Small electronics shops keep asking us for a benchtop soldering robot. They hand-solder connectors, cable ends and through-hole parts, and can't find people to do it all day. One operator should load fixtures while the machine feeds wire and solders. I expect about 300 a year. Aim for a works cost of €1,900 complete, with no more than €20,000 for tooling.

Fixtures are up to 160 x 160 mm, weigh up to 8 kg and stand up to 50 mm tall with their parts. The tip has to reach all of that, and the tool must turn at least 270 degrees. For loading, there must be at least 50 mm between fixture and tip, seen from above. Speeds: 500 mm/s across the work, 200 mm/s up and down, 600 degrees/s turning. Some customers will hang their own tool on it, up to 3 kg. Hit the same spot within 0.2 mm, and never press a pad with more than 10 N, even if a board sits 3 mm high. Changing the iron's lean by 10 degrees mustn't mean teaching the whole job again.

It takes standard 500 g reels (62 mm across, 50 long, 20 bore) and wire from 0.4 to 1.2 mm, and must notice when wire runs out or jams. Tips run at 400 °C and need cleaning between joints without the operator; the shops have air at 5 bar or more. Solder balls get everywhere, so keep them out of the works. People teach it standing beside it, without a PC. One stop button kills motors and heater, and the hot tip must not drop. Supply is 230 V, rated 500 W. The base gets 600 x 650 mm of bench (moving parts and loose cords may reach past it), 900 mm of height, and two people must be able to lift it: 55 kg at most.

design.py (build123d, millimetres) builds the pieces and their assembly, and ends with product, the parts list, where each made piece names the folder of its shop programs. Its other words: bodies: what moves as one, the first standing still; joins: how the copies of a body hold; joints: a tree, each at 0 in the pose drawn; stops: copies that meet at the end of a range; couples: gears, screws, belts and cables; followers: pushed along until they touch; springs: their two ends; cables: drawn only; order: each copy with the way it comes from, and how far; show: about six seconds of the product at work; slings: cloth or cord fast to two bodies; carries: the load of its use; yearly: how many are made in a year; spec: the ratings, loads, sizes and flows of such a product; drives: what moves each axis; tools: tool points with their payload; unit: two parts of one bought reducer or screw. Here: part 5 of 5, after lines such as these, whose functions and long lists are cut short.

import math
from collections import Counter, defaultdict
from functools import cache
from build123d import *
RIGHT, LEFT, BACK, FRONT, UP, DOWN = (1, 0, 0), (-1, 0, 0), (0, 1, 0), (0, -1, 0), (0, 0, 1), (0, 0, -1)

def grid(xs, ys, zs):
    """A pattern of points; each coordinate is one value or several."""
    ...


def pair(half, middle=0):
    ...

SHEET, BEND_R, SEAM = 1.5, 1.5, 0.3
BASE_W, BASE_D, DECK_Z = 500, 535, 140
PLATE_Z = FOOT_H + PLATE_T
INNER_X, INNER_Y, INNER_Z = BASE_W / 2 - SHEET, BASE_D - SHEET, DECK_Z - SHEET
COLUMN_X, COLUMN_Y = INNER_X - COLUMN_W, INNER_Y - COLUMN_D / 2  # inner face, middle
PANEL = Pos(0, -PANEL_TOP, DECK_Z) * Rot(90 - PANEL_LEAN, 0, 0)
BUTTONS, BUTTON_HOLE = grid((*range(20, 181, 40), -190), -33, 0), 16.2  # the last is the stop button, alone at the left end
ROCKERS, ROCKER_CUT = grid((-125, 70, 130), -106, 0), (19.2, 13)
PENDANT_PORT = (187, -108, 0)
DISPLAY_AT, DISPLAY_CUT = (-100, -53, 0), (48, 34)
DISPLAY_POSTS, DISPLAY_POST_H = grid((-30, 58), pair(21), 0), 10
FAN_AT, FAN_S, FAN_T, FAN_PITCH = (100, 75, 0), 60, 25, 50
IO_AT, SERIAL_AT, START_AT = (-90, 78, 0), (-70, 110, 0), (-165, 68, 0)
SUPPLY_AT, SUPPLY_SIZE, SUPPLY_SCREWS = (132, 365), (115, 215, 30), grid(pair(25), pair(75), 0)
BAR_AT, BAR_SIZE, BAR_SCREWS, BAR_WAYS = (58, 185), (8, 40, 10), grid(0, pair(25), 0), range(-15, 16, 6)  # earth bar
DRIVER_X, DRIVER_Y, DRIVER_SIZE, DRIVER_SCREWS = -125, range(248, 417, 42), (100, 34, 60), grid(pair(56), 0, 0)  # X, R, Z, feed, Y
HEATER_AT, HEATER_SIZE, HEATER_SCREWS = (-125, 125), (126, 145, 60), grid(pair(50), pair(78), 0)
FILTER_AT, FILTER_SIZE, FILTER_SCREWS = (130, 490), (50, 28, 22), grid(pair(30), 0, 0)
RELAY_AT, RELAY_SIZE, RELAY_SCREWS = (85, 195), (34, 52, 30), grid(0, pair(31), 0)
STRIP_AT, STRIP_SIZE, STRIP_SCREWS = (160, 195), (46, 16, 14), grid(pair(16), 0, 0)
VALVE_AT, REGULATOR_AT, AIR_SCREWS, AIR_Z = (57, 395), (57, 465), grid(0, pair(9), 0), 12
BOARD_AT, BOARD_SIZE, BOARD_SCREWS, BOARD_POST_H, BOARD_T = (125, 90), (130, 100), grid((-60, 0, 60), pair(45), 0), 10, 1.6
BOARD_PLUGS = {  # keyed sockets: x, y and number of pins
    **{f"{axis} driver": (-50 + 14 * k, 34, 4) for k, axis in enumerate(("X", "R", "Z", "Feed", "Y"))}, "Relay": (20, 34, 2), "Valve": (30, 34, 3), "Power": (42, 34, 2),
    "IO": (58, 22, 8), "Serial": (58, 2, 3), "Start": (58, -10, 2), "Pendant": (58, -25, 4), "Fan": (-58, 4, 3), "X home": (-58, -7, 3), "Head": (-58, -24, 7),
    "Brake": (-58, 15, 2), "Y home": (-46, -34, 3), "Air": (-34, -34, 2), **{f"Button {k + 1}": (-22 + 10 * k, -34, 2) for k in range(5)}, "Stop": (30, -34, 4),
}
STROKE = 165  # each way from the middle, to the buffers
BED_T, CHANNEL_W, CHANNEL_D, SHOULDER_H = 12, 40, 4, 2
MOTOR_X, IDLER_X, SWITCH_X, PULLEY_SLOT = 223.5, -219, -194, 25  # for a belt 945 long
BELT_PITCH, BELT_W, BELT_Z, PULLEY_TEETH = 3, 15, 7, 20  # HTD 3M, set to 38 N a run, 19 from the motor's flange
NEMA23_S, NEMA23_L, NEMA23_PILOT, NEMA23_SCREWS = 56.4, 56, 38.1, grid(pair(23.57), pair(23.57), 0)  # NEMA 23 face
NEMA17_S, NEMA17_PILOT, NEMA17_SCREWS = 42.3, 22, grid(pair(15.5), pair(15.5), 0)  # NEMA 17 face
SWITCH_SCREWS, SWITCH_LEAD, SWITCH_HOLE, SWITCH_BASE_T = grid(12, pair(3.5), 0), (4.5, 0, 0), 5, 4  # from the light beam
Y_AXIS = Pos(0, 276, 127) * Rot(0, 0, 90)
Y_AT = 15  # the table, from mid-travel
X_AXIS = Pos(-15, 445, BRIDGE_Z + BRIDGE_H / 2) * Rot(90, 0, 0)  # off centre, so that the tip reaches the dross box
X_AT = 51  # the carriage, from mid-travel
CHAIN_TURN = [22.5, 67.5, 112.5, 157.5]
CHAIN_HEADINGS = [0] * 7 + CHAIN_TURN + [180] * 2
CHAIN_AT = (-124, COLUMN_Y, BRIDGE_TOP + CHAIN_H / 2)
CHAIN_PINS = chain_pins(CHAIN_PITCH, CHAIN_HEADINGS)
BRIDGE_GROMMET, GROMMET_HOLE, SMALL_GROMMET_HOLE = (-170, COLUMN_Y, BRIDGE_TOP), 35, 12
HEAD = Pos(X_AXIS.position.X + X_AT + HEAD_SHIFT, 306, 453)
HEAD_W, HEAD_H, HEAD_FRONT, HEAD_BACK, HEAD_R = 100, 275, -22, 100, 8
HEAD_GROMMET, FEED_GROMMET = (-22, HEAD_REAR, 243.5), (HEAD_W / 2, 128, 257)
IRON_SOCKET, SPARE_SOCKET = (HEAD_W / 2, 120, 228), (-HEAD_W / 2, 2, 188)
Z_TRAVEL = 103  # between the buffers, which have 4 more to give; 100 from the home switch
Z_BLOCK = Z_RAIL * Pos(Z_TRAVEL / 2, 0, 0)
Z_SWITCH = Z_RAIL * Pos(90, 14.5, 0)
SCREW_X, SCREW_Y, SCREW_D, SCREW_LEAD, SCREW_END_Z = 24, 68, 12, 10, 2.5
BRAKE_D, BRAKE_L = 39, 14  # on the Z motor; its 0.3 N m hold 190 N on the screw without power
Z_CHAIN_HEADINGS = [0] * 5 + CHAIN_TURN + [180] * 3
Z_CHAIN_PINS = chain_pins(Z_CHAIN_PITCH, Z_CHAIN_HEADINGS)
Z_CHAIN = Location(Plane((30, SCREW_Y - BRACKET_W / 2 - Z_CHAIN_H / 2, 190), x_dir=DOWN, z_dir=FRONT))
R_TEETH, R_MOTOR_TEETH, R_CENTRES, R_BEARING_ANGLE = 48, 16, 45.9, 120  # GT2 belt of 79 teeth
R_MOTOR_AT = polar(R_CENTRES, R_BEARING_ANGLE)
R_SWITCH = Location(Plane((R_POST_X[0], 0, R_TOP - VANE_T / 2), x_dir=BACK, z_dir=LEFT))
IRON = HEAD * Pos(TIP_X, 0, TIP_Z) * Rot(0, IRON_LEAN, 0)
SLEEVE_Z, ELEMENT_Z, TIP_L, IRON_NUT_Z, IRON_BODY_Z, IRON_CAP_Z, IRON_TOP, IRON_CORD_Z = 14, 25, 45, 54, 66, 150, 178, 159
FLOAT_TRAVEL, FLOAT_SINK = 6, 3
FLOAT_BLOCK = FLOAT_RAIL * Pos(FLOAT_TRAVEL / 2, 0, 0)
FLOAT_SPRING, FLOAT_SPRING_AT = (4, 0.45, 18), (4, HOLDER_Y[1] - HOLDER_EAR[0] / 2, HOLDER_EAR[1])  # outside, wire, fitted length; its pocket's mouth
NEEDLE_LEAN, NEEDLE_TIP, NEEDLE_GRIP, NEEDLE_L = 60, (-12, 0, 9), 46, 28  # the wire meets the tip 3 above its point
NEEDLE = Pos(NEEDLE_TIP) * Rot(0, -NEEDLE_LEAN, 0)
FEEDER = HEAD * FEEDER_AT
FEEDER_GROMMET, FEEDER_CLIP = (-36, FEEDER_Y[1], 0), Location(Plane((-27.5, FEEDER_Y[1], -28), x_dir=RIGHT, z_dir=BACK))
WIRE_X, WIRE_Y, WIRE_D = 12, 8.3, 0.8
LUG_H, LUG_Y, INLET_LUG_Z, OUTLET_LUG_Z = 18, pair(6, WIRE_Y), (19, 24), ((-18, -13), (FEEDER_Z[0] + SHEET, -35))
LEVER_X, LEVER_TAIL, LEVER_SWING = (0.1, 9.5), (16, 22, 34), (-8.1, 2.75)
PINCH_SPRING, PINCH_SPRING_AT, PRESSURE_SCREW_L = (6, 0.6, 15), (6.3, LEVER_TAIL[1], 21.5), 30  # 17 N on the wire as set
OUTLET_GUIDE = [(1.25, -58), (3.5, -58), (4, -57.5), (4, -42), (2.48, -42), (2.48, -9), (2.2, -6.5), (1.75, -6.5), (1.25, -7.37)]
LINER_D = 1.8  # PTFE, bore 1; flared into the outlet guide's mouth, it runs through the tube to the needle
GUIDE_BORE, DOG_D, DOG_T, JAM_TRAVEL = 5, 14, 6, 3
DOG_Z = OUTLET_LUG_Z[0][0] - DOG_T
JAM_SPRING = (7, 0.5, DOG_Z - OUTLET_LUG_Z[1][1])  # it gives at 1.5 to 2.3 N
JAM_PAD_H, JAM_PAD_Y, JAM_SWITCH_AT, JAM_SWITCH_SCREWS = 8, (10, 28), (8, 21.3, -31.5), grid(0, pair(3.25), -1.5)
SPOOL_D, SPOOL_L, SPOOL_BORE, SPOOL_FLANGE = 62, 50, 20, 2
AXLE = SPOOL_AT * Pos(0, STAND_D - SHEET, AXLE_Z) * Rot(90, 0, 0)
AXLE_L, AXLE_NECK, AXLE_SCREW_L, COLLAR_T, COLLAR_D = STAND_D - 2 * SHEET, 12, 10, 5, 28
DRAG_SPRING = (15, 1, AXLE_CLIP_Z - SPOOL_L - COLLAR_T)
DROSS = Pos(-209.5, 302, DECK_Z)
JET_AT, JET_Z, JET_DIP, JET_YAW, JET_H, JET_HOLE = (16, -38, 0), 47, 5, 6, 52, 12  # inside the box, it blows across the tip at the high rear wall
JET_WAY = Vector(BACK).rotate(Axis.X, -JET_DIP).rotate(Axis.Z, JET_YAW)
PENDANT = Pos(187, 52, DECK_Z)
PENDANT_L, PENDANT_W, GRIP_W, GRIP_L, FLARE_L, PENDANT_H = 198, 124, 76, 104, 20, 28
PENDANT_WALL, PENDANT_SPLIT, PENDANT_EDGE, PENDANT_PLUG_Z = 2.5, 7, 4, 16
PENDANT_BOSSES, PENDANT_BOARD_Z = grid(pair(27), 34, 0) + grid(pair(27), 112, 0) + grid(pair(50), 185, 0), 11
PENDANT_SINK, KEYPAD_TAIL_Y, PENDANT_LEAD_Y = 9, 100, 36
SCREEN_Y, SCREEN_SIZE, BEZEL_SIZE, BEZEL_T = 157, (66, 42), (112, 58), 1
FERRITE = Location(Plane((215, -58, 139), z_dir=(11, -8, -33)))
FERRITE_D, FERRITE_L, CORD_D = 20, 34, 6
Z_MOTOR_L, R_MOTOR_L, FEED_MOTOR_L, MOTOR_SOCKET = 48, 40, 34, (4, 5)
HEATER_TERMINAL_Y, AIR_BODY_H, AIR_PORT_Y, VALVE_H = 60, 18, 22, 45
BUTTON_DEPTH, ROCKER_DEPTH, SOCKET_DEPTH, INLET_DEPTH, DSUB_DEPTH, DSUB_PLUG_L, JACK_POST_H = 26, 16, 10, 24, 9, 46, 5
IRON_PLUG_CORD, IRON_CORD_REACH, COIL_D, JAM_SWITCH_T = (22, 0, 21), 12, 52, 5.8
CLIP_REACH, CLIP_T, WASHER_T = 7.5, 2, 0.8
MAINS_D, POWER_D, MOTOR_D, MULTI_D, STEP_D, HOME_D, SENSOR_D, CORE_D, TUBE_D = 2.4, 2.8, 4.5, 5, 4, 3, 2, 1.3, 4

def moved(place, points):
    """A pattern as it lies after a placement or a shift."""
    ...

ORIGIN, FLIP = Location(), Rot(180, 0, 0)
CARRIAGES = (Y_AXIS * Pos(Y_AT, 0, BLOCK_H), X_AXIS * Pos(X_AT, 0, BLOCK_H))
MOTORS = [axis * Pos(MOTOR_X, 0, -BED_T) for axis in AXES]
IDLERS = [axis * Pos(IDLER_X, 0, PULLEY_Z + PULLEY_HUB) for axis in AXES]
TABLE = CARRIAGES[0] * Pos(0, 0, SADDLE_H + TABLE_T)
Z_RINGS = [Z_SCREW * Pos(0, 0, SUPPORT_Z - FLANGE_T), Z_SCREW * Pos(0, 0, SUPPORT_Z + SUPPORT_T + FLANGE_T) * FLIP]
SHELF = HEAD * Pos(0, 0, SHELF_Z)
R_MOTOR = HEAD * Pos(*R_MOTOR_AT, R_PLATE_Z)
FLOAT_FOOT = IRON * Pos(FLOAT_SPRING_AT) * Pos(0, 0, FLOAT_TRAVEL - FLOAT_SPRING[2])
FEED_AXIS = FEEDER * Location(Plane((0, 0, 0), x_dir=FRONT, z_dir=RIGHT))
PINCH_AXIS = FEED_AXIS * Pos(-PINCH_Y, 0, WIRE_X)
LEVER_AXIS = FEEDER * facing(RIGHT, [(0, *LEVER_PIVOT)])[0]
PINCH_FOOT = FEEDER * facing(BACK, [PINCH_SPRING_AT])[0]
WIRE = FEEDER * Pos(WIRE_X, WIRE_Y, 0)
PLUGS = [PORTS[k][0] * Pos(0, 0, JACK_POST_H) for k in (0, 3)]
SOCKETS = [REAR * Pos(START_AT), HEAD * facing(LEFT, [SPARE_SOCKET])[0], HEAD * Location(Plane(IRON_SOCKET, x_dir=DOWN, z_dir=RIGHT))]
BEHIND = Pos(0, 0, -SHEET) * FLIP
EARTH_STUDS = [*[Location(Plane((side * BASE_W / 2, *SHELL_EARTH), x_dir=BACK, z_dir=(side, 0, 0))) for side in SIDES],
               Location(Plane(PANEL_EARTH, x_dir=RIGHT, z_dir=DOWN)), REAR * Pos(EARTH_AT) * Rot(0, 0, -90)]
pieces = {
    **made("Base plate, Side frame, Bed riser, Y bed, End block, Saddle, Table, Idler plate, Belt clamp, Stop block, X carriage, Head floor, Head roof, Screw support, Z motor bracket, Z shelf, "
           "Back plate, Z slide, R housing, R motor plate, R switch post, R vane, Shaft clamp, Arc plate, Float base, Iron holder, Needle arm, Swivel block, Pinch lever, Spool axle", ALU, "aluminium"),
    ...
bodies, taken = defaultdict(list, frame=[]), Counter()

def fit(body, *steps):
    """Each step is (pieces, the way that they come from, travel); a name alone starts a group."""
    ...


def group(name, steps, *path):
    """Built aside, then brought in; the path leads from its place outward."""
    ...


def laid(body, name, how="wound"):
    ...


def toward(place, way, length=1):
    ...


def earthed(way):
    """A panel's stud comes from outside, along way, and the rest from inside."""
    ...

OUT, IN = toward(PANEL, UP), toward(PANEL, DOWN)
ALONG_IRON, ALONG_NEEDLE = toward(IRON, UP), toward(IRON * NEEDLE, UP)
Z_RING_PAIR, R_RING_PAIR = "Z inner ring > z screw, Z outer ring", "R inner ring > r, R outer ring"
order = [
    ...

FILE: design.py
    *group("z unit", [
        *fit("x", "Back plate", ("2 Floor dowel", DOWN), ("Z rail", FRONT), ("5 Rail screw", FRONT), ("Z block > z", UP, 80), ("Lead bush", BACK), ("Home switch", FRONT), ("2 Switch screw", FRONT)),
        *group("z slide", fit("z", "Z slide", ("Home flag", FRONT)), (0, -40, 0)), *fit("z", ("4 Block screw", FRONT)),
        *group("z shelf", fit("z", "Z shelf", ("R stop pin", UP)), (0, -100, 0)), *fit("z", ("2 Shelf screw", DOWN)),
        *group("screw support", fit("x", "Screw support", (Z_RING_PAIR, DOWN), ("Z spacer > z screw", UP), (Z_RING_PAIR, UP)), (0, -60, 0)),
        *fit("x", ("2 Bracket dowel", BACK), ("2 Bracket screw", BACK)),
        *fit("z screw", ("Ball screw, Ball nut > z", DOWN, 200), ("4 Ball nut screw > z", DOWN), ("Z lock nut", UP), ("Set screw", RIGHT), ("Coupling", UP)),
        *group("z motor", fit("x", "Z motor bracket", ("Z motor, Z brake, Z motor shaft > z screw", UP), ("4 Z motor screw", DOWN)), (0, 0, 80)),
        *fit("x", ("2 Bracket dowel", BACK), ("2 Bracket screw", BACK), ("2 Coupling screw > z screw", RIGHT), ("Sensor strip", BACK), ("2 Strip screw", BACK)),
        *group("r spindle", fit("z", "R shaft > r", (R_RING_PAIR, UP, 90), ("R spacer, R inner spacer > r", UP, 90), (R_RING_PAIR, UP, 90), ("R lock nut > r", UP), ("Set screw > r", RIGHT),
                                 ("R housing", UP, 90)), (0, 0, 200)),
        *fit("z", ("R stop pin > r", RIGHT), ("Z chain > x, Z chain end > x, Z chain end", RIGHT), ("2 Chain screw > x, 2 Chain screw", FRONT)),
        *group("r motor", fit("z", "R motor plate", ("R motor, R motor shaft > r motor", DOWN), ("4 Small motor screw", UP), ("R switch post", UP), ("2 Post screw", DOWN),
                               ("Lead bush", RIGHT)), (0, 0, 36), (-100, 0, 0)),
        *fit("z", ("4 Housing screw", UP, 80), ("R pulley > r, R motor pulley > r motor", UP), ("Set screw > r motor", RIGHT, 8), ("Set screw > r", LEFT, 8)), *laid("z", "R belt"),
        *group("z stop", fit("x", "Stop block", ("Buffer", DOWN)), (0, -40, 0)), *fit("x", ("2 Stop screw", FRONT)),
        *fit("z", ("Buffer", DOWN), ("Home switch", UP), ("2 Switch screw", LEFT, 12)),
        {**fit("r", ("R vane", UP))[0], "turn": {"at": SHELF.position, "axis": UP, "angle": 90}}, *fit("r", ("Set screw", LEFT)),
        *fit("x", ("Head floor", DOWN, 80), ("2 Floor screw", DOWN), ("Head roof", UP), ("2 Head plate screw", UP))], (0, -60, 0)),
    *fit("x", ("4 Head bolt", BACK)),

    *group("right shell", fit("frame", "Right shell", *earthed(RIGHT), ("Deck seal", LEFT)), (0, -560, 0)),
    *group("left shell", fit("frame", "Left shell", *earthed(LEFT), ("Deck seal", RIGHT)), (0, -560, 0)),
    *fit("frame", ("4 Cover screw", RIGHT), ("4 Cover screw", LEFT)),
    *group("tip cleaner", fit("frame", "Dross seat", ("Air jet", UP), ("Jet screw", RIGHT), ("Air fitting", DOWN)), (0, 0, 40)), *fit("frame", ("2 Seat screw", UP)),
    *group("front panel", fit("frame", "Front panel", *earthed(DOWN), ("4 Clinch standoff", OUT), *[("Push button, Push button cap", OUT)] * 5, ("Stop button, Stop button cap", OUT), ("6 Panel nut", IN),
                              *[("Rocker switch, Rocker", OUT)] * 3, ("Heater panel, Heater display, 2 Heater key", IN), ("4 Board screw", IN), ("Knob", OUT),
                              ("Serial socket", IN, 15), ("2 Jack post", OUT)), (0, -60, 0)),
    *fit("frame", ("4 Cover screw", DOWN)),
    *group("rear panel", fit("frame", "Rear panel", ("2 Small clinch nut", FRONT), *earthed(BACK), ("Fan, Fan rotor", FRONT), ("4 Fan screw", BACK), ("4 Nut", FRONT),
                             ("Mains inlet, Air inlet", BACK), ("2 Inlet screw", BACK), ("Air inlet nut, Round socket, Serial socket, IO socket", FRONT), ("4 Jack post, Panel nut", BACK)), (0, 60, 0)),
    *fit("frame", ("7 Cover screw", BACK), ("Column cover", RIGHT, 60), ("Column cover", LEFT, 60), ("4 Cover screw", BACK), ("4 Cover screw", FRONT),
         ("Y cover", UP), ("2 Cover screw", FRONT), ("2 Cover screw", BACK), ("Table > y", UP), ("4 Table screw > y", UP)),

    *group("head cover", fit("x", "Head cover", ("4 Clinch nut", LEFT), ("Round socket", RIGHT), ("Panel nut", LEFT)), (0, -180, 0)),
    *fit("x", ("3 Head cover screw", RIGHT), ("Small grommet", RIGHT), ("Round socket", LEFT), ("Panel nut", RIGHT), ("Head side cover", LEFT), ("3 Head cover screw", LEFT)),
    *group("head rear cover", fit("x", "Head rear cover", ("2 Clinch nut", FRONT), ("Grommet", BACK)), (0, 60, 0)), *fit("x", ("4 Head cover screw", BACK)),
    *group("chain arm", fit("x", "Chain arm", ("2 Clinch nut", DOWN)), (0, 40, 0)), *fit("x", ("2 Short cover screw", BACK)),
    *fit("frame", ("Cable chain, Chain end, Chain end > x", BACK, 80), ("2 Cover screw, 2 Cover screw > x", UP)),

    *group("feeder box", fit("x", "Feeder box", ("Hard clinch nut", FRONT, 15), ("Small grommet, Cord clip", BACK), ("Clip screw", BACK)), (60, 0, 0)), *fit("x", ("4 Short cover screw", RIGHT, 60)),
    *group("feeder", [
        *fit("x", "Feeder body", ("Feed motor, Feed motor shaft > feed", LEFT), ("4 Small motor screw", RIGHT), ("Drive roller > feed", RIGHT), ("Set screw > feed", FRONT),
             ("Feeder bush", RIGHT), ("Pinch lever > pinch lever", RIGHT), ("Lever screw", RIGHT), ("Pinch spring", BACK), ("Pressure thumb screw", BACK)),
        *group("pinch roller", fit("pinch", "Pinch roller", ("Pinch inner ring > pinch lever, Pinch outer ring", RIGHT)), (40, 0, 0)),
        *fit("x", ("Roller screw > pinch lever", RIGHT), ("Inlet guide", UP), ("Wire sensor", RIGHT), ("Sensor screw", RIGHT), ("Jam dog > jam", RIGHT), ("Jam spring", RIGHT), ("Outlet guide > jam", DOWN),
             ("Set screw > jam", RIGHT), ("Jam switch, Jam switch lever > jam lever", RIGHT), ("2 Microswitch screw", RIGHT), ("2 Guard standoff", RIGHT), ("Feeder guard", RIGHT), ("2 Guard screw", RIGHT))], (60, 0, 0)),
    *fit("x", ("2 Head cover screw", DOWN), ("2 Head cover screw", UP), ("Spool stand", UP), ("2 Short cover screw", UP, 70)),
    *group("spool", fit("x", "Spool axle", ("Drag collar", FRONT), ("Drag spring", FRONT), ("Axle clip", LEFT), ("Spool > spool, Solder coil > spool", BACK, 60)), (0, 0, 60)),
    *fit("x", ("Axle screw", FRONT), ("Axle screw", BACK)),

    *fit("r", ("Shaft clamp", DOWN, 70), ("Clamp pin", LEFT), ("Pinch screw", FRONT), ("Arc plate", BACK), ("2 Washer", BACK), ("2 Arc screw", BACK)),
    *group("iron", [
        *fit("float", "Iron holder", ("Float rail", BACK), ("2 Float rail screw", BACK), ("Float block > r", ALONG_IRON, 60), ("Float spring", ALONG_IRON)),
        *group("float base", fit("r", "Float base", ("2 Arc dowel", BACK)), (0, 40, 0)),
        *fit("float", ("4 Float screw > r", BACK), ("Iron", ALONG_IRON, 150), ("2 Pinch screw", FRONT), ("Needle arm", -ALONG_IRON, 80), ("Arm screw", FRONT),
             ("Iron tip", -ALONG_IRON), ("Iron sleeve", -ALONG_IRON, 70), ("Iron nut", -ALONG_IRON, 80), ("Needle rod", ALONG_IRON, 70), ("Set screw", FRONT),
             ("Swivel block", -ALONG_IRON), ("Set screw", FRONT), ("Swivel link", BACK), ("Link screw", BACK), ("Swivel block", FRONT), ("Link screw", BACK)),
        *group("needle", fit("float", "Needle holder", ("Needle", -ALONG_NEEDLE)), ALONG_NEEDLE * 60), *fit("float", ("Needle thumb screw", FRONT))], (0, -60, 0)),
    *fit("r", ("2 Washer", BACK), ("2 Arc screw", BACK), ("Iron plug > x", RIGHT), ("Dross box > frame", UP, 60)),

    *group("pendant", [
        *fit("frame", "Pendant top", ("Serial socket", BACK, 12), ("2 Jack post", FRONT), ("Pendant bezel, Keypad", UP)),
        *group("pendant board", fit("frame", "Pendant board", ("Pendant screen", UP)), (0, 0, -40)), *fit("frame", ("Pendant bottom", DOWN), ("6 Pendant screw", DOWN))], (0, 0, 40)),
    *fit("frame", ("Pendant plug", OUT), ("Pendant plug", FRONT), ("Ferrite", FRONT)),
]


# ---------------------------------------------------------------- cables and tubes

def cable(d, finish, *runs, bend=3.6):
    """Each run is a body and the corners of the way on it, which are rounded by bend diameters; between runs the cable hangs free."""
    through = []
    for body, corners in runs:
        corners = [Vector(p) for p in corners]
        legs = [b - a for a, b in zip(corners, corners[1:])]
        turns = [math.radians(a.get_angle(b)) for a, b in zip(legs, legs[1:])]
        wanted = [0] + [bend * d * math.tan(turn / 2) for turn in turns] + [0]
        room = [min(1, (leg.length - 0.5) / max(a + b, 0.1)) for leg, a, b in zip(legs, wanted, wanted[1:])]
        ways = [leg.normalized() for leg in legs]
        through.append([body, corners[0], ways[0]])
        for k, (corner, turn, a, b) in enumerate(zip(corners[1:], turns, ways, ways[1:])):
            reach = wanted[k + 1] * min(room[k:k + 2])
            middle = [[body, corner + (b - a).normalized() * reach * math.tan(turn / 4), (a + b).normalized()]] if turn > 0.8 else []
            through += [[body, corner - a * reach, a], *middle, [body, corner + b * reach, b]] if reach > 0.3 else [[body, corner, b]]
        through.append([body, corners[-1], ways[-1]])
    return {"d": d, "finish": finish, "through": through}


def lead(d, finish, *corners, on="frame", place=ORIGIN):
    return cable(d, finish, (on, moved(place, corners)))


def alongside(corners, offset):
    """The way of one cable in a bundle, from its offset at the start."""
    corners, offset = [Vector(p) for p in corners], Vector(offset)
    ways = [(b - a).normalized() for a, b in zip(corners, corners[1:])]
    out = []
    for corner, a, b in zip(corners, ways[:1] + ways, ways + ways[-1:]):
        offset -= a * (offset.dot(a + b) / a.dot(a + b))
        out.append(tuple(corner + offset))
    return out


def cores(count, across, *corners, **where):
    """Thin single cores side by side."""
    return [lead(CORE_D, (PLUS, BLACK, SIGNAL, SIGNAL)[k], *alongside(corners, Vector(across) * CORE_D * (k - count / 2 + 0.5)), **where) for k in range(count)]


def rising(x, y, z, to):
    return [(x, y, z), (x, y, to)]


def falling(x, y, z, start):
    return [(x, y, start), (x, y, z)]

def from_board(plug, to):
    return rising(BOARD_AT[0] + BOARD_PLUGS[plug][0], BOARD_AT[1] + BOARD_PLUGS[plug][1], PLATE_Z + BOARD_POST_H + BOARD_T, to)


def from_panel(at, depth, clear, across=0):
    return moved(PANEL * Pos(at), grid(across, 0, (-depth, -depth - clear)))


def from_rocker(k, across, z):
    """Up behind the front panel and along it to the mains' lane beside the right frame."""
    tab, turn = from_panel(ROCKERS[k], ROCKER_DEPTH, 12, across)
    return [tab, turn, (*turn[:2], z), (MAINS_X, turn[1], z)]


def from_bar(way, to):
    return rising(BAR_AT[0], BAR_AT[1] + BAR_WAYS[way], PLATE_Z + BAR_SIZE[2], to)


def to_tag(stud, clear, along=12.5):
    return moved(EARTH_STUDS[stud] * BEHIND, grid(along, 0, (clear, 4.5)))


def in_head(*corners):
    return moved(HEAD, corners)


def round_bend(place, pins, headings):
    """Corners of the way through the four links of a chain's bend."""
    first = headings.index(CHAIN_TURN[0])
    a, b, c, d, e = (Vector(x, 0, z) for x, z in pins[first:first + 5])
    return moved(place, [a, b, (b + c) / 2, (c + d) / 2, d, e])


def to_head(d, finish, start, lane, corners, *runs, **more):
    """Up the left column, through the chain and into the head's cable box."""
    way = alongside(TRUNK, (0, *lane))
    return cable(d, finish, ("frame", start + way[:CHAIN_BEND]), ("x", way[CHAIN_BEND:] + corners), *runs, **more)


LIVE, NEUTRAL, EARTH, PLUS, BLACK, SIGNAL, AIR = "brown plastic", "blue plastic", "green plastic", "red plastic", "black rubber", "grey plastic", "#3f9fd6 plastic"
MAINS_X, LOW_Z, STEP_Z, POWER_Z = 196, 62, 95, 111  # lanes in the base
UNIT_TOP, SUPPLY_TOP, FILTER_TOP, RELAY_TOP, STRIP_TOP = (PLATE_Z + h for h in (DRIVER_SIZE[2] + 10, SHEET + 18, FILTER_SIZE[2] + 6, RELAY_SIZE[2] + 6, STRIP_SIZE[2]))
SUPPLY_Y, PHASE_X, TUBE_Z = SUPPLY_AT[1] - SUPPLY_SIZE[1] / 2 + 9, DRIVER_X - 24.5, PLATE_Z + AIR_Z
INLET_Y, DSUB_Y = BASE_D - INLET_DEPTH, INNER_Y - DSUB_DEPTH
TRUNK = [*[(x, COLUMN_Y, z) for x, z in ((-200, 115), (-232, 115), (-232, 515), (BRIDGE_GROMMET[0], 560), (BRIDGE_GROMMET[0], CHAIN_AT[2]))],
         *round_bend(CHAIN_AT, CHAIN_PINS, CHAIN_HEADINGS), *in_head((HEAD_GROMMET[0], COLUMN_Y - HEAD.position.Y, HEAD_GROMMET[2]), HEAD_GROMMET)]
CHAIN_BEND = 8  # corners of the trunk that stand still
R_MOTOR_WAY, R_HOME_WAY = (round_bend(Z_CHAIN * Pos(0, lane, 0), Z_CHAIN_PINS, Z_CHAIN_HEADINGS) for lane in (-2, 3.5))
FEED_WAY = in_head((64, 56, 173), (64, 74, 173), (65, 84, 183), (72, 84, 252), (73, 94, 261), (73, 118, 258), (63, 128, 257), (30, 128, 257))  # from the feeder's grommet to the head's
FEED_MOTOR_WAY, WIRE_SENSOR_WAY, JAM_SWITCH_WAY = (alongside(FEED_WAY, offset) for offset in ((0, 0, 1.7), (1.2, 0, -2.2), (-1.2, 0, -2.2)))
JET_X, JET_Y, _ = moved(DROSS, [JET_AT])[0]
TUBE_BARE = (-79.4, 302.8, 368)

cables = [
    # Mains
    lead(MAINS_D, LIVE, (172, INLET_Y, 100), (172, 487, 100), *falling(148, 487, FILTER_TOP, 85)),
    lead(MAINS_D, NEUTRAL, (158, INLET_Y, 100), (158, 493, 100), *falling(148, 493, FILTER_TOP, 78)),
    lead(MAINS_D, EARTH, (165, INLET_Y, 114), (165, 498, 114), *to_tag(3, 28, 10.5)),
    lead(MAINS_D, EARTH, *from_bar(5, 66), *grid(71, (250, 470), 66), (120, 505, 68), *to_tag(3, 20, 14)),
    lead(MAINS_D, EARTH, *from_bar(4, 76), (BAR_AT[0], 240, 72), *falling(152, SUPPLY_Y, SUPPLY_TOP, 68)),
    lead(MAINS_D, EARTH, *from_bar(3, 86), (-10, 200, 86), (-40, 200, POWER_Z), (-80, 200, POWER_Z), *falling(-105, 185, UNIT_TOP, POWER_Z)),
    lead(MAINS_D, EARTH, *from_bar(2, 55), *grid((0, -230), 213, 55), *to_tag(1, 18)),
    lead(MAINS_D, EARTH, *from_bar(1, 49), (64, 164, 49), *grid((75, 175), 152, 49), (205, 162, 56), (230, 162, 56), *to_tag(0, 18)),
    lead(MAINS_D, EARTH, *from_bar(0, 54), (52.5, 140, 54), *to_tag(2, 34)),
    lead(MAINS_D, LIVE, *from_rocker(2, 5, 72), (MAINS_X, 455, 72), *falling(112, 487, FILTER_TOP, 72)),
    lead(MAINS_D, LIVE, *from_rocker(2, -5, 75), (MAINS_X, 199, 75), *falling(168, 199, STRIP_TOP, 75)),
    lead(MAINS_D, LIVE, *from_rocker(0, 5, 78), (MAINS_X, 191, 78), *falling(168, 191, STRIP_TOP, 78)),
    lead(MAINS_D, LIVE, *from_rocker(0, -5, 81), (MAINS_X, 177, 81), *falling(94, 177, RELAY_TOP, 81)),
    lead(MAINS_D, LIVE, *rising(76, 177, RELAY_TOP, POWER_Z), *falling(-75, 185, UNIT_TOP, POWER_Z)),
    lead(MAINS_D, NEUTRAL, *rising(112, 493, FILTER_TOP, 76), (MAINS_X, 460, 76), (MAINS_X, 230, 76), *falling(152, 199, STRIP_TOP, 76)),
    lead(MAINS_D, NEUTRAL, *rising(152, 191, STRIP_TOP, POWER_Z), *falling(-85, 188, UNIT_TOP, POWER_Z)),
    *[lead(MAINS_D, finish, (x, 203, 37), (x, 225, 37), *grid(to, (245, SUPPLY_Y - 5), SUPPLY_TOP - 5)) for finish, x, to in ((LIVE, 168, 172), (NEUTRAL, 152, 162))],
    # 24 V
    lead(POWER_D, PLUS, *rising(92, SUPPLY_Y, SUPPLY_TOP, 80), *falling(94, 213, RELAY_TOP, 80)),
    lead(POWER_D, PLUS, *rising(76, 212, RELAY_TOP, POWER_Z), (-167, 212, POWER_Z), *falling(-167, DRIVER_Y[0] - 2.5, UNIT_TOP, POWER_Z)),
    lead(POWER_D, BLACK, *rising(132, SUPPLY_Y, SUPPLY_TOP, POWER_Z), (100, 216, POWER_Z), (-162, 216, POWER_Z), *falling(-162, DRIVER_Y[0] - 2.5, UNIT_TOP, POWER_Z)),
    *[lead(POWER_D, finish, *rising(x, a + 2.5, UNIT_TOP, POWER_Z), *falling(x, b - 2.5, UNIT_TOP, POWER_Z)) for finish, x in ((PLUS, -167), (BLACK, -162)) for a, b in zip(DRIVER_Y, DRIVER_Y[1:])],
    lead(STEP_D, BLACK, *from_board("Power", 72), (167, 150, 72), (125, 180, 60), *grid(117, (235, SUPPLY_Y - 5), SUPPLY_TOP - 5)),
    # Step and direction, outputs and sockets
    *[lead(STEP_D, SIGNAL, *from_board(plug, STEP_Z), (BOARD_AT[0] + BOARD_PLUGS[plug][0], 154 + 4.2 * k, STEP_Z), *grid(4.2 * k - 66, (154 + 4.2 * k, y), STEP_Z), (DRIVER_X + 43, y, STEP_Z))
      for k, (plug, y) in enumerate(zip(BOARD_PLUGS, DRIVER_Y))],
    *cores(2, RIGHT, *from_board("Relay", 70), (145, 145, 70), (115, 195, 78), *falling(*RELAY_AT, RELAY_TOP, 78)),
    *cores(2, RIGHT, *from_board("Valve", 89), (155, 150, 89), (110, 240, 89), *falling(*VALVE_AT, PLATE_Z + VALVE_H, 89)),
    *cores(2, BACK, *from_board("Fan", LOW_Z), *grid(-49, (94, 520), LOW_Z), (FAN_S / 2 - FAN_AT[0], 520, LOW_Z)),
    lead(CORD_D, SIGNAL, *from_board("IO", 102), (174, 200, 102), (-IO_AT[0], 440, 102), *grid(-IO_AT[0], (480, DSUB_Y), IO_AT[1])),
    lead(STEP_D, SIGNAL, *from_board("Serial", 118), (165, 200, 118), (-SERIAL_AT[0], 440, 118), *grid(-SERIAL_AT[0], (490, DSUB_Y), SERIAL_AT[1])),
    *cores(2, FRONT, *from_board("Start", 126), (183, 440, 126), *grid(-START_AT[0], (495, BASE_D - SOCKET_DEPTH), START_AT[1])),
    # Front panel
    lead(STEP_D, SIGNAL, *from_board("Pendant", LOW_Z), (PENDANT_PORT[0], -12, LOW_Z), *from_panel(PENDANT_PORT, SHEET + DSUB_DEPTH, 18)[::-1]),
    *[core for k, at in enumerate(BUTTONS[:-1], 1) for core in cores(2, RIGHT, *from_board(f"Button {k}", STEP_Z), *from_panel(at, BUTTON_DEPTH, 14)[::-1])],
    *cores(2, RIGHT, *from_board("Stop", 70), *grid((BOARD_AT[0] + BOARD_PLUGS["Stop"][0], BUTTONS[-1][0]), 9, 70), *from_panel(BUTTONS[-1], BUTTON_DEPTH, 14)[::-1]),
    *cores(2, RIGHT, *from_board("Air", 58), (ROCKERS[1][0], -11, 58), *from_panel(ROCKERS[1], ROCKER_DEPTH, 14)[::-1]),
    lead(STEP_D, SIGNAL, *rising(DISPLAY_AT[0], HEATER_AT[1] - HEATER_TERMINAL_Y, UNIT_TOP, 118), (DISPLAY_AT[0], 35, 118), *from_panel(DISPLAY_AT, DISPLAY_POST_H + BOARD_T, 20)[::-1]),
    # Y and X axes
    lead(MOTOR_D, BLACK, *grid(PHASE_X, (DRIVER_Y[4] + 5, 445), STEP_Z), (-40, 445, 85), *moved(MOTORS[0], grid((-59, -NEMA23_S / 2 - MOTOR_SOCKET[0]), 0, MOTOR_SOCKET[1] - NEMA23_L))),
    lead(HOME_D, SIGNAL, *from_board("Y home", 85), *moved(Y_AXIS * Pos(SWITCH_LEAD), grid(SWITCH_X, 0, (-42, -CHANNEL_D)))),
    lead(MOTOR_D, BLACK, *rising(PHASE_X, DRIVER_Y[0], UNIT_TOP, 134), (PHASE_X, COLUMN_Y - 2.8, 134), *alongside(TRUNK, (0, -2.8, 7.5))[:3], (-150, 514, 535),
         *moved(MOTORS[1], [(-NEMA23_S / 2 - MOTOR_SOCKET[0], 0, MOTOR_SOCKET[1] - NEMA23_L)])),
    lead(HOME_D, SIGNAL, *from_board("X home", LOW_Z), *grid(-53, (83, 455), LOW_Z), *rising(-110, COLUMN_Y + 2.8, LOW_Z, 134), (-165, COLUMN_Y + 2.8, 134), *alongside(TRUNK, (0, 2.8, 7.5))[:2],
         (-224.5, COLUMN_Y + 2.8, 498), (-200, COLUMN_Y + 2.8, 500), *moved(X_AXIS * Pos(SWITCH_LEAD), grid(SWITCH_X, 0, (-26, -CHANNEL_D)))),
    # Through the chain: R, Z and feed motors, the brake, the iron, and the head's sensors
    to_head(MOTOR_D, BLACK, [*rising(PHASE_X, DRIVER_Y[1], UNIT_TOP, 128.5), (PHASE_X, COLUMN_Y + 5.6, 128.5)], (5.6, 2.5), in_head(*grid((-27.6, R_MOTOR_WAY[0][0]), R_MOTOR_WAY[0][1], 246), *R_MOTOR_WAY[:3]),
            ("z", in_head(*R_MOTOR_WAY[3:], (*R_MOTOR_WAY[-1][:2], 184), (27, 14, 169), *grid((15, R_MOTOR_AT[0] + NEMA17_S / 2 + MOTOR_SOCKET[0]), R_MOTOR_AT[1], 143))), bend=3.1),
    to_head(MOTOR_D, BLACK, [*rising(PHASE_X, DRIVER_Y[2], UNIT_TOP, 123), (PHASE_X, COLUMN_Y, 123)], (0, 2.5),
            in_head((-22, 88, 246), *grid((-22, SCREW_X - NEMA17_S / 2 - MOTOR_SOCKET[0]), SCREW_Y, 249))),
    to_head(HOME_D, BLACK, [*from_board("Brake", 68), (50, 97, 68), *grid(-55, (97, 440), 68), *rising(-135, COLUMN_Y + 7.2, 68, 113)], (7.2, -2),
            in_head((-32.5, 120, 243), (-32.5, 84, 246), *grid((-32.5, SCREW_X - BRAKE_D / 2), SCREW_Y, 261))),
    to_head(MOTOR_D, BLACK, [*rising(PHASE_X, DRIVER_Y[3], UNIT_TOP, 117.5), (PHASE_X, COLUMN_Y - 5.6, 117.5)], (-5.6, 2.5),
            in_head((-16.4, 125, 246)) + FEED_MOTOR_WAY[:0:-1] + moved(FEEDER, [(FEEDER_GROMMET[0], NEMA17_S / 2 + MOTOR_SOCKET[0], 1.7)])),
    to_head(MULTI_D, BLACK, [*rising(-175, 185, UNIT_TOP, 121), *grid(-179, (260, COLUMN_Y - 2.8), 112.5)], (-2.8, -2.5),
            in_head((-19.2, 120, 241), *grid((15, HEAD_W / 2 - SOCKET_DEPTH), *IRON_SOCKET[1:]))),
    to_head(MULTI_D, BLACK, [*from_board("Head", LOW_Z), *grid(-58, (66, 447), LOW_Z), *rising(-150, COLUMN_Y + 2.8, LOW_Z, 112.5)], (2.8, -2.5),
            in_head((-24.8, 120, 241), *grid((-24.8, -2), 110.5, 194))),
    # In the head: Z and R home, the spare socket, and the feeder's sensors
    lead(SENSOR_D, SIGNAL, *moved(Z_SWITCH * Pos(SWITCH_LEAD), grid(0, 0, (0, -40))), *grid(2, (130, 114), 194), on="x", place=HEAD),
    cable(SENSOR_D, SIGNAL, ("x", in_head(*rising(6, 110, 202, 222), (-20, 110, 238), *grid((-20, R_HOME_WAY[0][0]), 36, 238), (*R_HOME_WAY[0][:2], 220), *R_HOME_WAY[:3])),
          ("z", in_head(*R_HOME_WAY[3:], (*R_HOME_WAY[-1][:2], 168), (41, -8, 176), (43, 4.5, 195), *moved(R_SWITCH * Pos(SWITCH_LEAD), grid(0, 0, (-17, 0)))))),
    lead(SENSOR_D, SIGNAL, *grid((SOCKET_DEPTH - HEAD_W / 2, -30), *SPARE_SOCKET[1:]), (-30, 2, 237), (-28, 106, 237), *falling(2, 106, 202, 218), on="x", place=HEAD),
    lead(SENSOR_D, BLACK, *moved(FEEDER, [(9, -6, 14), (9, -15, 14), (9, -16.5, -29), (-34.8, -16.5, -29), *rising(-34.8, 27, -29, -2.2)]), *WIRE_SENSOR_WAY[1:],
         *in_head((14, 136, 235), *grid(14, (136, 114), 194)), on="x"),
    *cores(2, UP, *moved(FEEDER, [*grid((JAM_SWITCH_AT[0] + JAM_SWITCH_T, 22), JAM_SWITCH_AT[1], -30), (22, -14, -31.5), (-37.2, -14, -31.5), *rising(-37.2, 27, -31.5, -2.2)]), *JAM_SWITCH_WAY[1:],
         *in_head((18, 131, 235), *grid(18, (131, 114), 194)), on="x"),
    # The iron's cord, and the tube that leads the solder wire to the needle
    cable(MULTI_D, BLACK, ("x", [*moved(SOCKETS[2] * Pos(IRON_PLUG_CORD), grid((0, 26), 0, 0)), *moved(FEEDER * FEEDER_CLIP, grid(CLIP_REACH, (-27, -4, 4, 26), (MULTI_D + CLIP_T) / 2)), (146, 358, 530), (188, 338, 492), (213, 312, 456), (208, 288, 421)]),
          ("float", [(93, 278, 388), *moved(IRON, grid(0, (-36, -IRON_CORD_REACH), IRON_CORD_Z))]), bend=12),
    cable(TUBE_D, "black plastic", ("jam", moved(WIRE, grid(0, 0, (-52, -70)))), ("x", [(129, 330, 531), (133, 315, 491), (126, 298, 444)]),
          ("float", [(-20, 242, 407), (-44, 249, 429), (-67, 270, 433), (-81, 294, 404), TUBE_BARE]), bend=20),
    cable(TUBE_D, "white plastic", ("float", [TUBE_BARE, (-79, 305, 359), *moved(IRON * NEEDLE, grid(0, 0, (76, 54)))]), bend=20),  # the same tube, beyond its black jacket
    lead(LINER_D, "white plastic", (0, 0, OUTLET_GUIDE[-1][1]), (0, 0, -52), on="jam", place=WIRE),
    lead(LINER_D, "white plastic", (0, 0, 54), (0, 0, NEEDLE_L), on="float", place=IRON * NEEDLE),
    cable(WIRE_D, "tin", ("x", [*moved(AXLE * Rot(0, 0, 40), grid(COIL_D / 2, (0, -70), 40)), *moved(WIRE, grid(0, 0, (70, -48)))]), bend=60),
    lead(WIRE_D, "tin", (0, 0, 53), (0, 0, -12.5), on="float", place=IRON * NEEDLE),
    # Air to the tip cleaner
    lead(TUBE_D, AIR, *grid(VALVE_AT[0], (BASE_D - 8, REGULATOR_AT[1] + AIR_PORT_Y), TUBE_Z)),
    lead(TUBE_D, AIR, *grid(VALVE_AT[0], (REGULATOR_AT[1] - AIR_PORT_Y, VALVE_AT[1] + AIR_PORT_Y), TUBE_Z)),
    lead(TUBE_D, AIR, *grid(VALVE_AT[0], (VALVE_AT[1] - AIR_PORT_Y, 269), TUBE_Z), (JET_X, 269, TUBE_Z), *rising(JET_X, JET_Y, 100, DECK_Z - 4)),
    # Pendant: its cord, the lead from its socket, and the keypad's tail
    cable(CORD_D, BLACK, ("frame", [*moved(PLUGS[1], grid(0, 0, (DSUB_PLUG_L, 62))), *moved(FERRITE, grid(0, 0, (-18, 50))), (240, -76, 50), (268, -112, 3), (240, -185, 3),
                                    *moved(PLUGS[0], grid(0, 0, (100, DSUB_PLUG_L)))]), bend=6),
    *cores(4, RIGHT, *grid(0, (PENDANT_WALL + DSUB_DEPTH, 16), PENDANT_PLUG_Z), (0, 24, 22), *falling(0, PENDANT_LEAD_Y, PENDANT_BOARD_Z + BOARD_T, 22), place=PENDANT),
    lead(0.5, SIGNAL, *rising(0, KEYPAD_TAIL_Y, PENDANT_BOARD_Z + BOARD_T, PENDANT_H - BEZEL_T), place=PENDANT),
]


# ---------------------------------------------------------------- product

def joint(name, kind, on, place, way=UP, **more):
    return {"name": name, "type": kind, "on": on, "moves": name, "at": place.position, "axis": toward(place, way), **more}


def joined(how, piece, numbers, host):
    return [[f"{piece}-{n}", host, how] for n in numbers]


def spring_between(name, foot, length, lower, upper):
    return {"copy": name, "from": [lower, foot.position], "to": [upper, (foot * Pos(0, 0, length)).position]}


RANGES = {"y": pair(STROKE, -Y_AT), "x": pair(STROKE, -X_AT), "z": (-Z_TRAVEL, 0), "float": (0, FLOAT_TRAVEL), "jam": (-JAM_TRAVEL, 0), "pinch lever": LEVER_SWING}
STOPS = {"y": [["Saddle-1", "Buffer-1"], ["Saddle-1", "Buffer-2"]], "x": [["X carriage-1", "Buffer-3"], ["X carriage-1", "Buffer-4"]], "z": [["Buffer-6", "Head floor-1"], ["Z slide-1", "Buffer-5"]],
         "float": [["Iron holder-1", "Float base-1"]] * 2, "jam": [["Jam dog-1", "Feeder body-1"]] * 2, "pinch lever": [["Pinch lever-1", "Feeder body-1"]] * 2}
DEGREES_PER_MM = 360 / (PULLEY_TEETH * BELT_PITCH)

product = {
    "name": "Benchtop soldering robot, four axes",
    "yearly": 300,
    "pieces": pieces,
    "bodies": dict(bodies),
    "joins": [
        *joined("press", "Clinch nut", (1, 2), "Bridge rear cover-1"), *joined("press", "Clinch nut", (3, 4, 5, 6), "Head cover-1"),
        *joined("press", "Clinch nut", (7, 8), "Head rear cover-1"), *joined("press", "Clinch nut", (9, 10), "Chain arm-1"),
        *joined("press", "Small clinch nut", (1, 2), "Rear panel-1"), *joined("press", "Clinch standoff", (1, 2, 3, 4), "Front panel-1"), ["Hard clinch nut-1", "Feeder box-1", "press"],
        *[[f"Earth stud-{n}", f"{host}-1", "press"] for n, host in enumerate(("Right shell", "Left shell", "Front panel", "Rear panel"), 1)],
        *[[f"Lead bush-{n}", f"{host}-1", "press"] for n, host in enumerate(("Y bed", "X beam", "Back plate", "R switch post"), 1)], ["Feeder bush-1", "Feeder body-1", "press"],
        ["Home flag-1", "Saddle-1", "press"], ["Home flag-2", "X carriage-1", "press"], ["Home flag-3", "Z slide-1", "press"],
        *joined("press", "Idler outer ring", (1, 2), "Idler-1"), *joined("press", "Idler outer ring", (3, 4), "Idler-2"),
        *joined("press", "Frame dowel", range(1, 11), "Base plate-1"), *joined("press", "Frame dowel", (11, 12), "Y bed-1"), *joined("press", "Frame dowel", (13, 14), "X beam-1"),
        *joined("press", "Bracket dowel", (1, 2, 3, 4), "Back plate-1"), *joined("press", "Arc dowel", (1, 2), "Float base-1"), *joined("press", "Floor dowel", (1, 2), "Back plate-1"),
        ["R stop pin-1", "Z shelf-1", "press"], ["R stop pin-2", "R shaft-1", "press"], ["Clamp pin-1", "R shaft-1", "press"], *joined("press", "R inner ring", (1, 2), "R shaft-1"),
        *joined("press", "Z inner ring", (1, 2), "Ball screw-1"), ["Pinch outer ring-1", "Pinch roller-1", "press"], ["Needle-1", "Needle holder-1", "press"],
        ["Knob-1", "Heater panel-1", "press"],  # pushed on the encoder's splined shaft
        ["Coupling-1", "Ball screw-1", "clamp"], ["Coupling-1", "Z motor shaft-1", "clamp"], ["Shaft clamp-1", "R shaft-1", "clamp"],
        ["Iron holder-1", "Iron-1", "clamp"], ["Needle arm-1", "Iron-1", "clamp"],
        *joined("snap", "Rocker switch", (1, 2, 3), "Front panel-1"), ["Deck seal-1", "Right shell-1", "glue"], ["Deck seal-2", "Left shell-1", "glue"],
        ["Keypad-1", "Pendant top-1", "glue"], ["Pendant bezel-1", "Pendant top-1", "glue"], ["Pendant screen-1", "Pendant board-1", "solder"],
        ["Heater display-1", "Heater panel-1", "solder"], *joined("solder", "Heater key", (1, 2), "Heater panel-1"),  # screens and keys are soldered by their pins
        ["Dross box-1", "Dross seat-1", "rests"], ["Pendant bottom-1", "Right shell-1", "rests"],
    ],
    "joints": [
        joint("y", "slide", "frame", CARRIAGES[0], RIGHT, range=RANGES["y"]),
        joint("x", "slide", "frame", CARRIAGES[1], RIGHT, range=RANGES["x"]),
        joint("z", "slide", "x", HEAD * Z_BLOCK, RIGHT, range=RANGES["z"], after={"x": 110, "y": -150}),  # over the table, the tip lands on it after 60
        joint("r", "hinge", "z", SHELF, range=pair(150)),  # the controller's limits, inside the stop pins
        joint("feed", "hinge", "x", FEED_AXIS),
        *[joint(f"{n} motor", "hinge", "frame", place) for n, place in zip("yx", MOTORS)],
        *[joint(f"{n} idler", "hinge", "frame", place) for n, place in zip("yx", IDLERS)],
        joint("z screw", "hinge", "x", Z_RINGS[0]),
        joint("r motor", "hinge", "z", R_MOTOR),
        joint("pinch lever", "hinge", "x", LEVER_AXIS, range=RANGES["pinch lever"]),
        joint("pinch", "hinge", "pinch lever", PINCH_AXIS, holds_by="load"),
        joint("spool", "hinge", "x", AXLE, holds_by=["Drag collar-1", "Spool-1"]),
        joint("float", "slide", "r", IRON * FLOAT_BLOCK, RIGHT, range=RANGES["float"]),
        joint("jam", "slide", "x", WIRE * Pos(0, 0, DOG_Z), range=RANGES["jam"]),  # the round guide can also turn with its tube
        joint("jam lever", "hinge", "x", FEEDER * Pos(JAM_SWITCH_AT) * Pos(0, 5.35, 3.25), RIGHT, range=(0, 13)),
    ],
    "stops": [{"joint": name, "at": at, "between": between} for name, ends in STOPS.items() for at, between in zip(RANGES[name], ends)],
    "couples": [
        *[{"follows": f"{n} motor", "drive": n, "ratio": DEGREES_PER_MM, "between": [f"Drive pulley-{k}", f"Belt clamp-{k}"], "belt": f"Belt-{k}"} for k, n in enumerate("yx", 1)],
        *[{"follows": f"{n} idler", "drive": f"{n} motor", "ratio": 1, "between": [f"Idler-{k}", f"Drive pulley-{k}"], "belt": f"Belt-{k}"} for k, n in enumerate("yx", 1)],
        {"follows": "z screw", "drive": "z", "ratio": -360 / SCREW_LEAD, "between": ["Ball screw-1", "Ball nut-1"], "unit": True},
        {"follows": "r motor", "drive": "r", "ratio": R_TEETH / R_MOTOR_TEETH, "between": ["R motor pulley-1", "R pulley-1"], "belt": "R belt-1"},
    ],
    # Rated is half the motor's holding torque (a third on Z, which turns at 1200 rpm), peak 80%, through the gearing.
    "drives": [
        {"joint": "y", "by": ["Belt motor-1", "Belt motor shaft-1"], "rated": 60, "peak": 100, "speed": 500},
        {"joint": "x", "by": ["Belt motor-2", "Belt motor shaft-2"], "rated": 60, "peak": 100, "speed": 500},
        {"joint": "z", "by": ["Z motor-1", "Z motor shaft-1"], "rated": 100, "peak": 245, "speed": 200, "brake": True},
        {"joint": "r", "by": ["R motor-1", "R motor shaft-1"], "rated": 0.6, "peak": 1, "speed": 600},
        {"joint": "feed", "by": ["Feed motor-1", "Feed motor shaft-1"], "rated": 0.13, "peak": 0.2, "speed": 360},
    ],
    "tools": [{"on": "Shaft clamp-1", "at": IRON.position, "payload_kg": 3}, {"on": "Table-1", "at": TABLE.position, "payload_kg": 8}],
    "springs": [
        spring_between("Pinch spring-1", PINCH_FOOT, PINCH_SPRING[2], "pinch lever", "x"),
        spring_between("Float spring-1", FLOAT_FOOT, FLOAT_SPRING[2], "float", "r"),
        spring_between("Jam spring-1", WIRE * Pos(0, 0, OUTLET_LUG_Z[1][1]), JAM_SPRING[2], "x", "jam"),
        spring_between("Drag spring-1", AXLE * Pos(0, 0, SPOOL_L + COLLAR_T), DRAG_SPRING[2], "x", "x"),
    ],
    "slings": [["Cable chain-1", "frame", "x"], ["Z chain-1", "x", "z"]],
    "followers": [{"joint": "jam lever", "between": ["Jam switch lever-1", "Jam dog-1"], "toward": -1}],
    "carries": [{"on": ["Table-1"], "newtons": 80}],
    # Mains 230 V 2.5 A: inlet with fuse T4A > filter > main rocker > strip > 24 V supply; strip > heater rocker > stop relay, pole 1 > heater controller.
    # Earth, on masked bare metal: inlet > rear panel's stud > bar on the base plate > supply, front panel, both shells, and heater controller > the cord's shield > tip.
    # 24 V 14.6 A: supply > stop relay, pole 2 > five drivers (4.2 A each; X and Y set to 2.8 A, Z 2 A, R 1.7 A, feed 1.3 A), each with a four-core cable to its motor.
    # 24 V 0.9 A: supply > motion board > relay coil, Z brake (a two-core cable), air valve, fan and sensors; 5 V 0.5 A from the board > step and direction lines, and the pendant.
    # 48 V 3.2 A: heater controller > shielded five-core cable > head socket > iron's heater and sensor.
    # Inputs of the motion board: five buttons and the air rocker; through optocouplers at 24 V, Y and X home, the rear sockets, and by the head's strip Z and R home, wire, jam and the spare socket.
    # The stop button's closed contact feeds the relay's coil and the brake's, so that it cuts drivers and heater and lets the brake close. No axis has an encoder.
    "cables": cables,
    "order": order,
    "spec": {"grams": 48000, "volts": 230, "watts": 500, "hot": {"Iron tip-1": 400},
             "flows": [{"of": "air", "bar": 4, "in": (JET_X, JET_Y, DECK_Z - 2), "out": Vector(JET_X, JET_Y, DECK_Z + JET_Z) + JET_WAY * 4.5, "bore": 1.2}]},
    "show": [
        {"move": {"x": 60, "y": -60, "r": 40}, "seconds": 0.7},
        {"move": {"z": -57}, "seconds": 0.5},
        {"move": {"x": -50, "feed": -300, "pinch": 300, "spool": -90}, "seconds": 1.2, "steady": True},
        {"move": {"z": -25}, "seconds": 0.3},
        {"move": {"y": 70, "r": -120}, "seconds": 0.7},
        {"move": {"z": -57}, "seconds": 0.3},
        {"move": {"feed": -420, "pinch": 420, "spool": -125}, "seconds": 0.5},
        {"move": {"z": 0}, "seconds": 0.5},
        {"move": {"x": -197, "y": -150, "r": 60}, "seconds": 0.9},
        {"move": {"z": -62}, "seconds": 0.4},
        {"move": {"z": 0}, "seconds": 0.4},
        {"move": {"x": 0, "y": 0, "r": 0}, "seconds": 0.8},
    ],
}
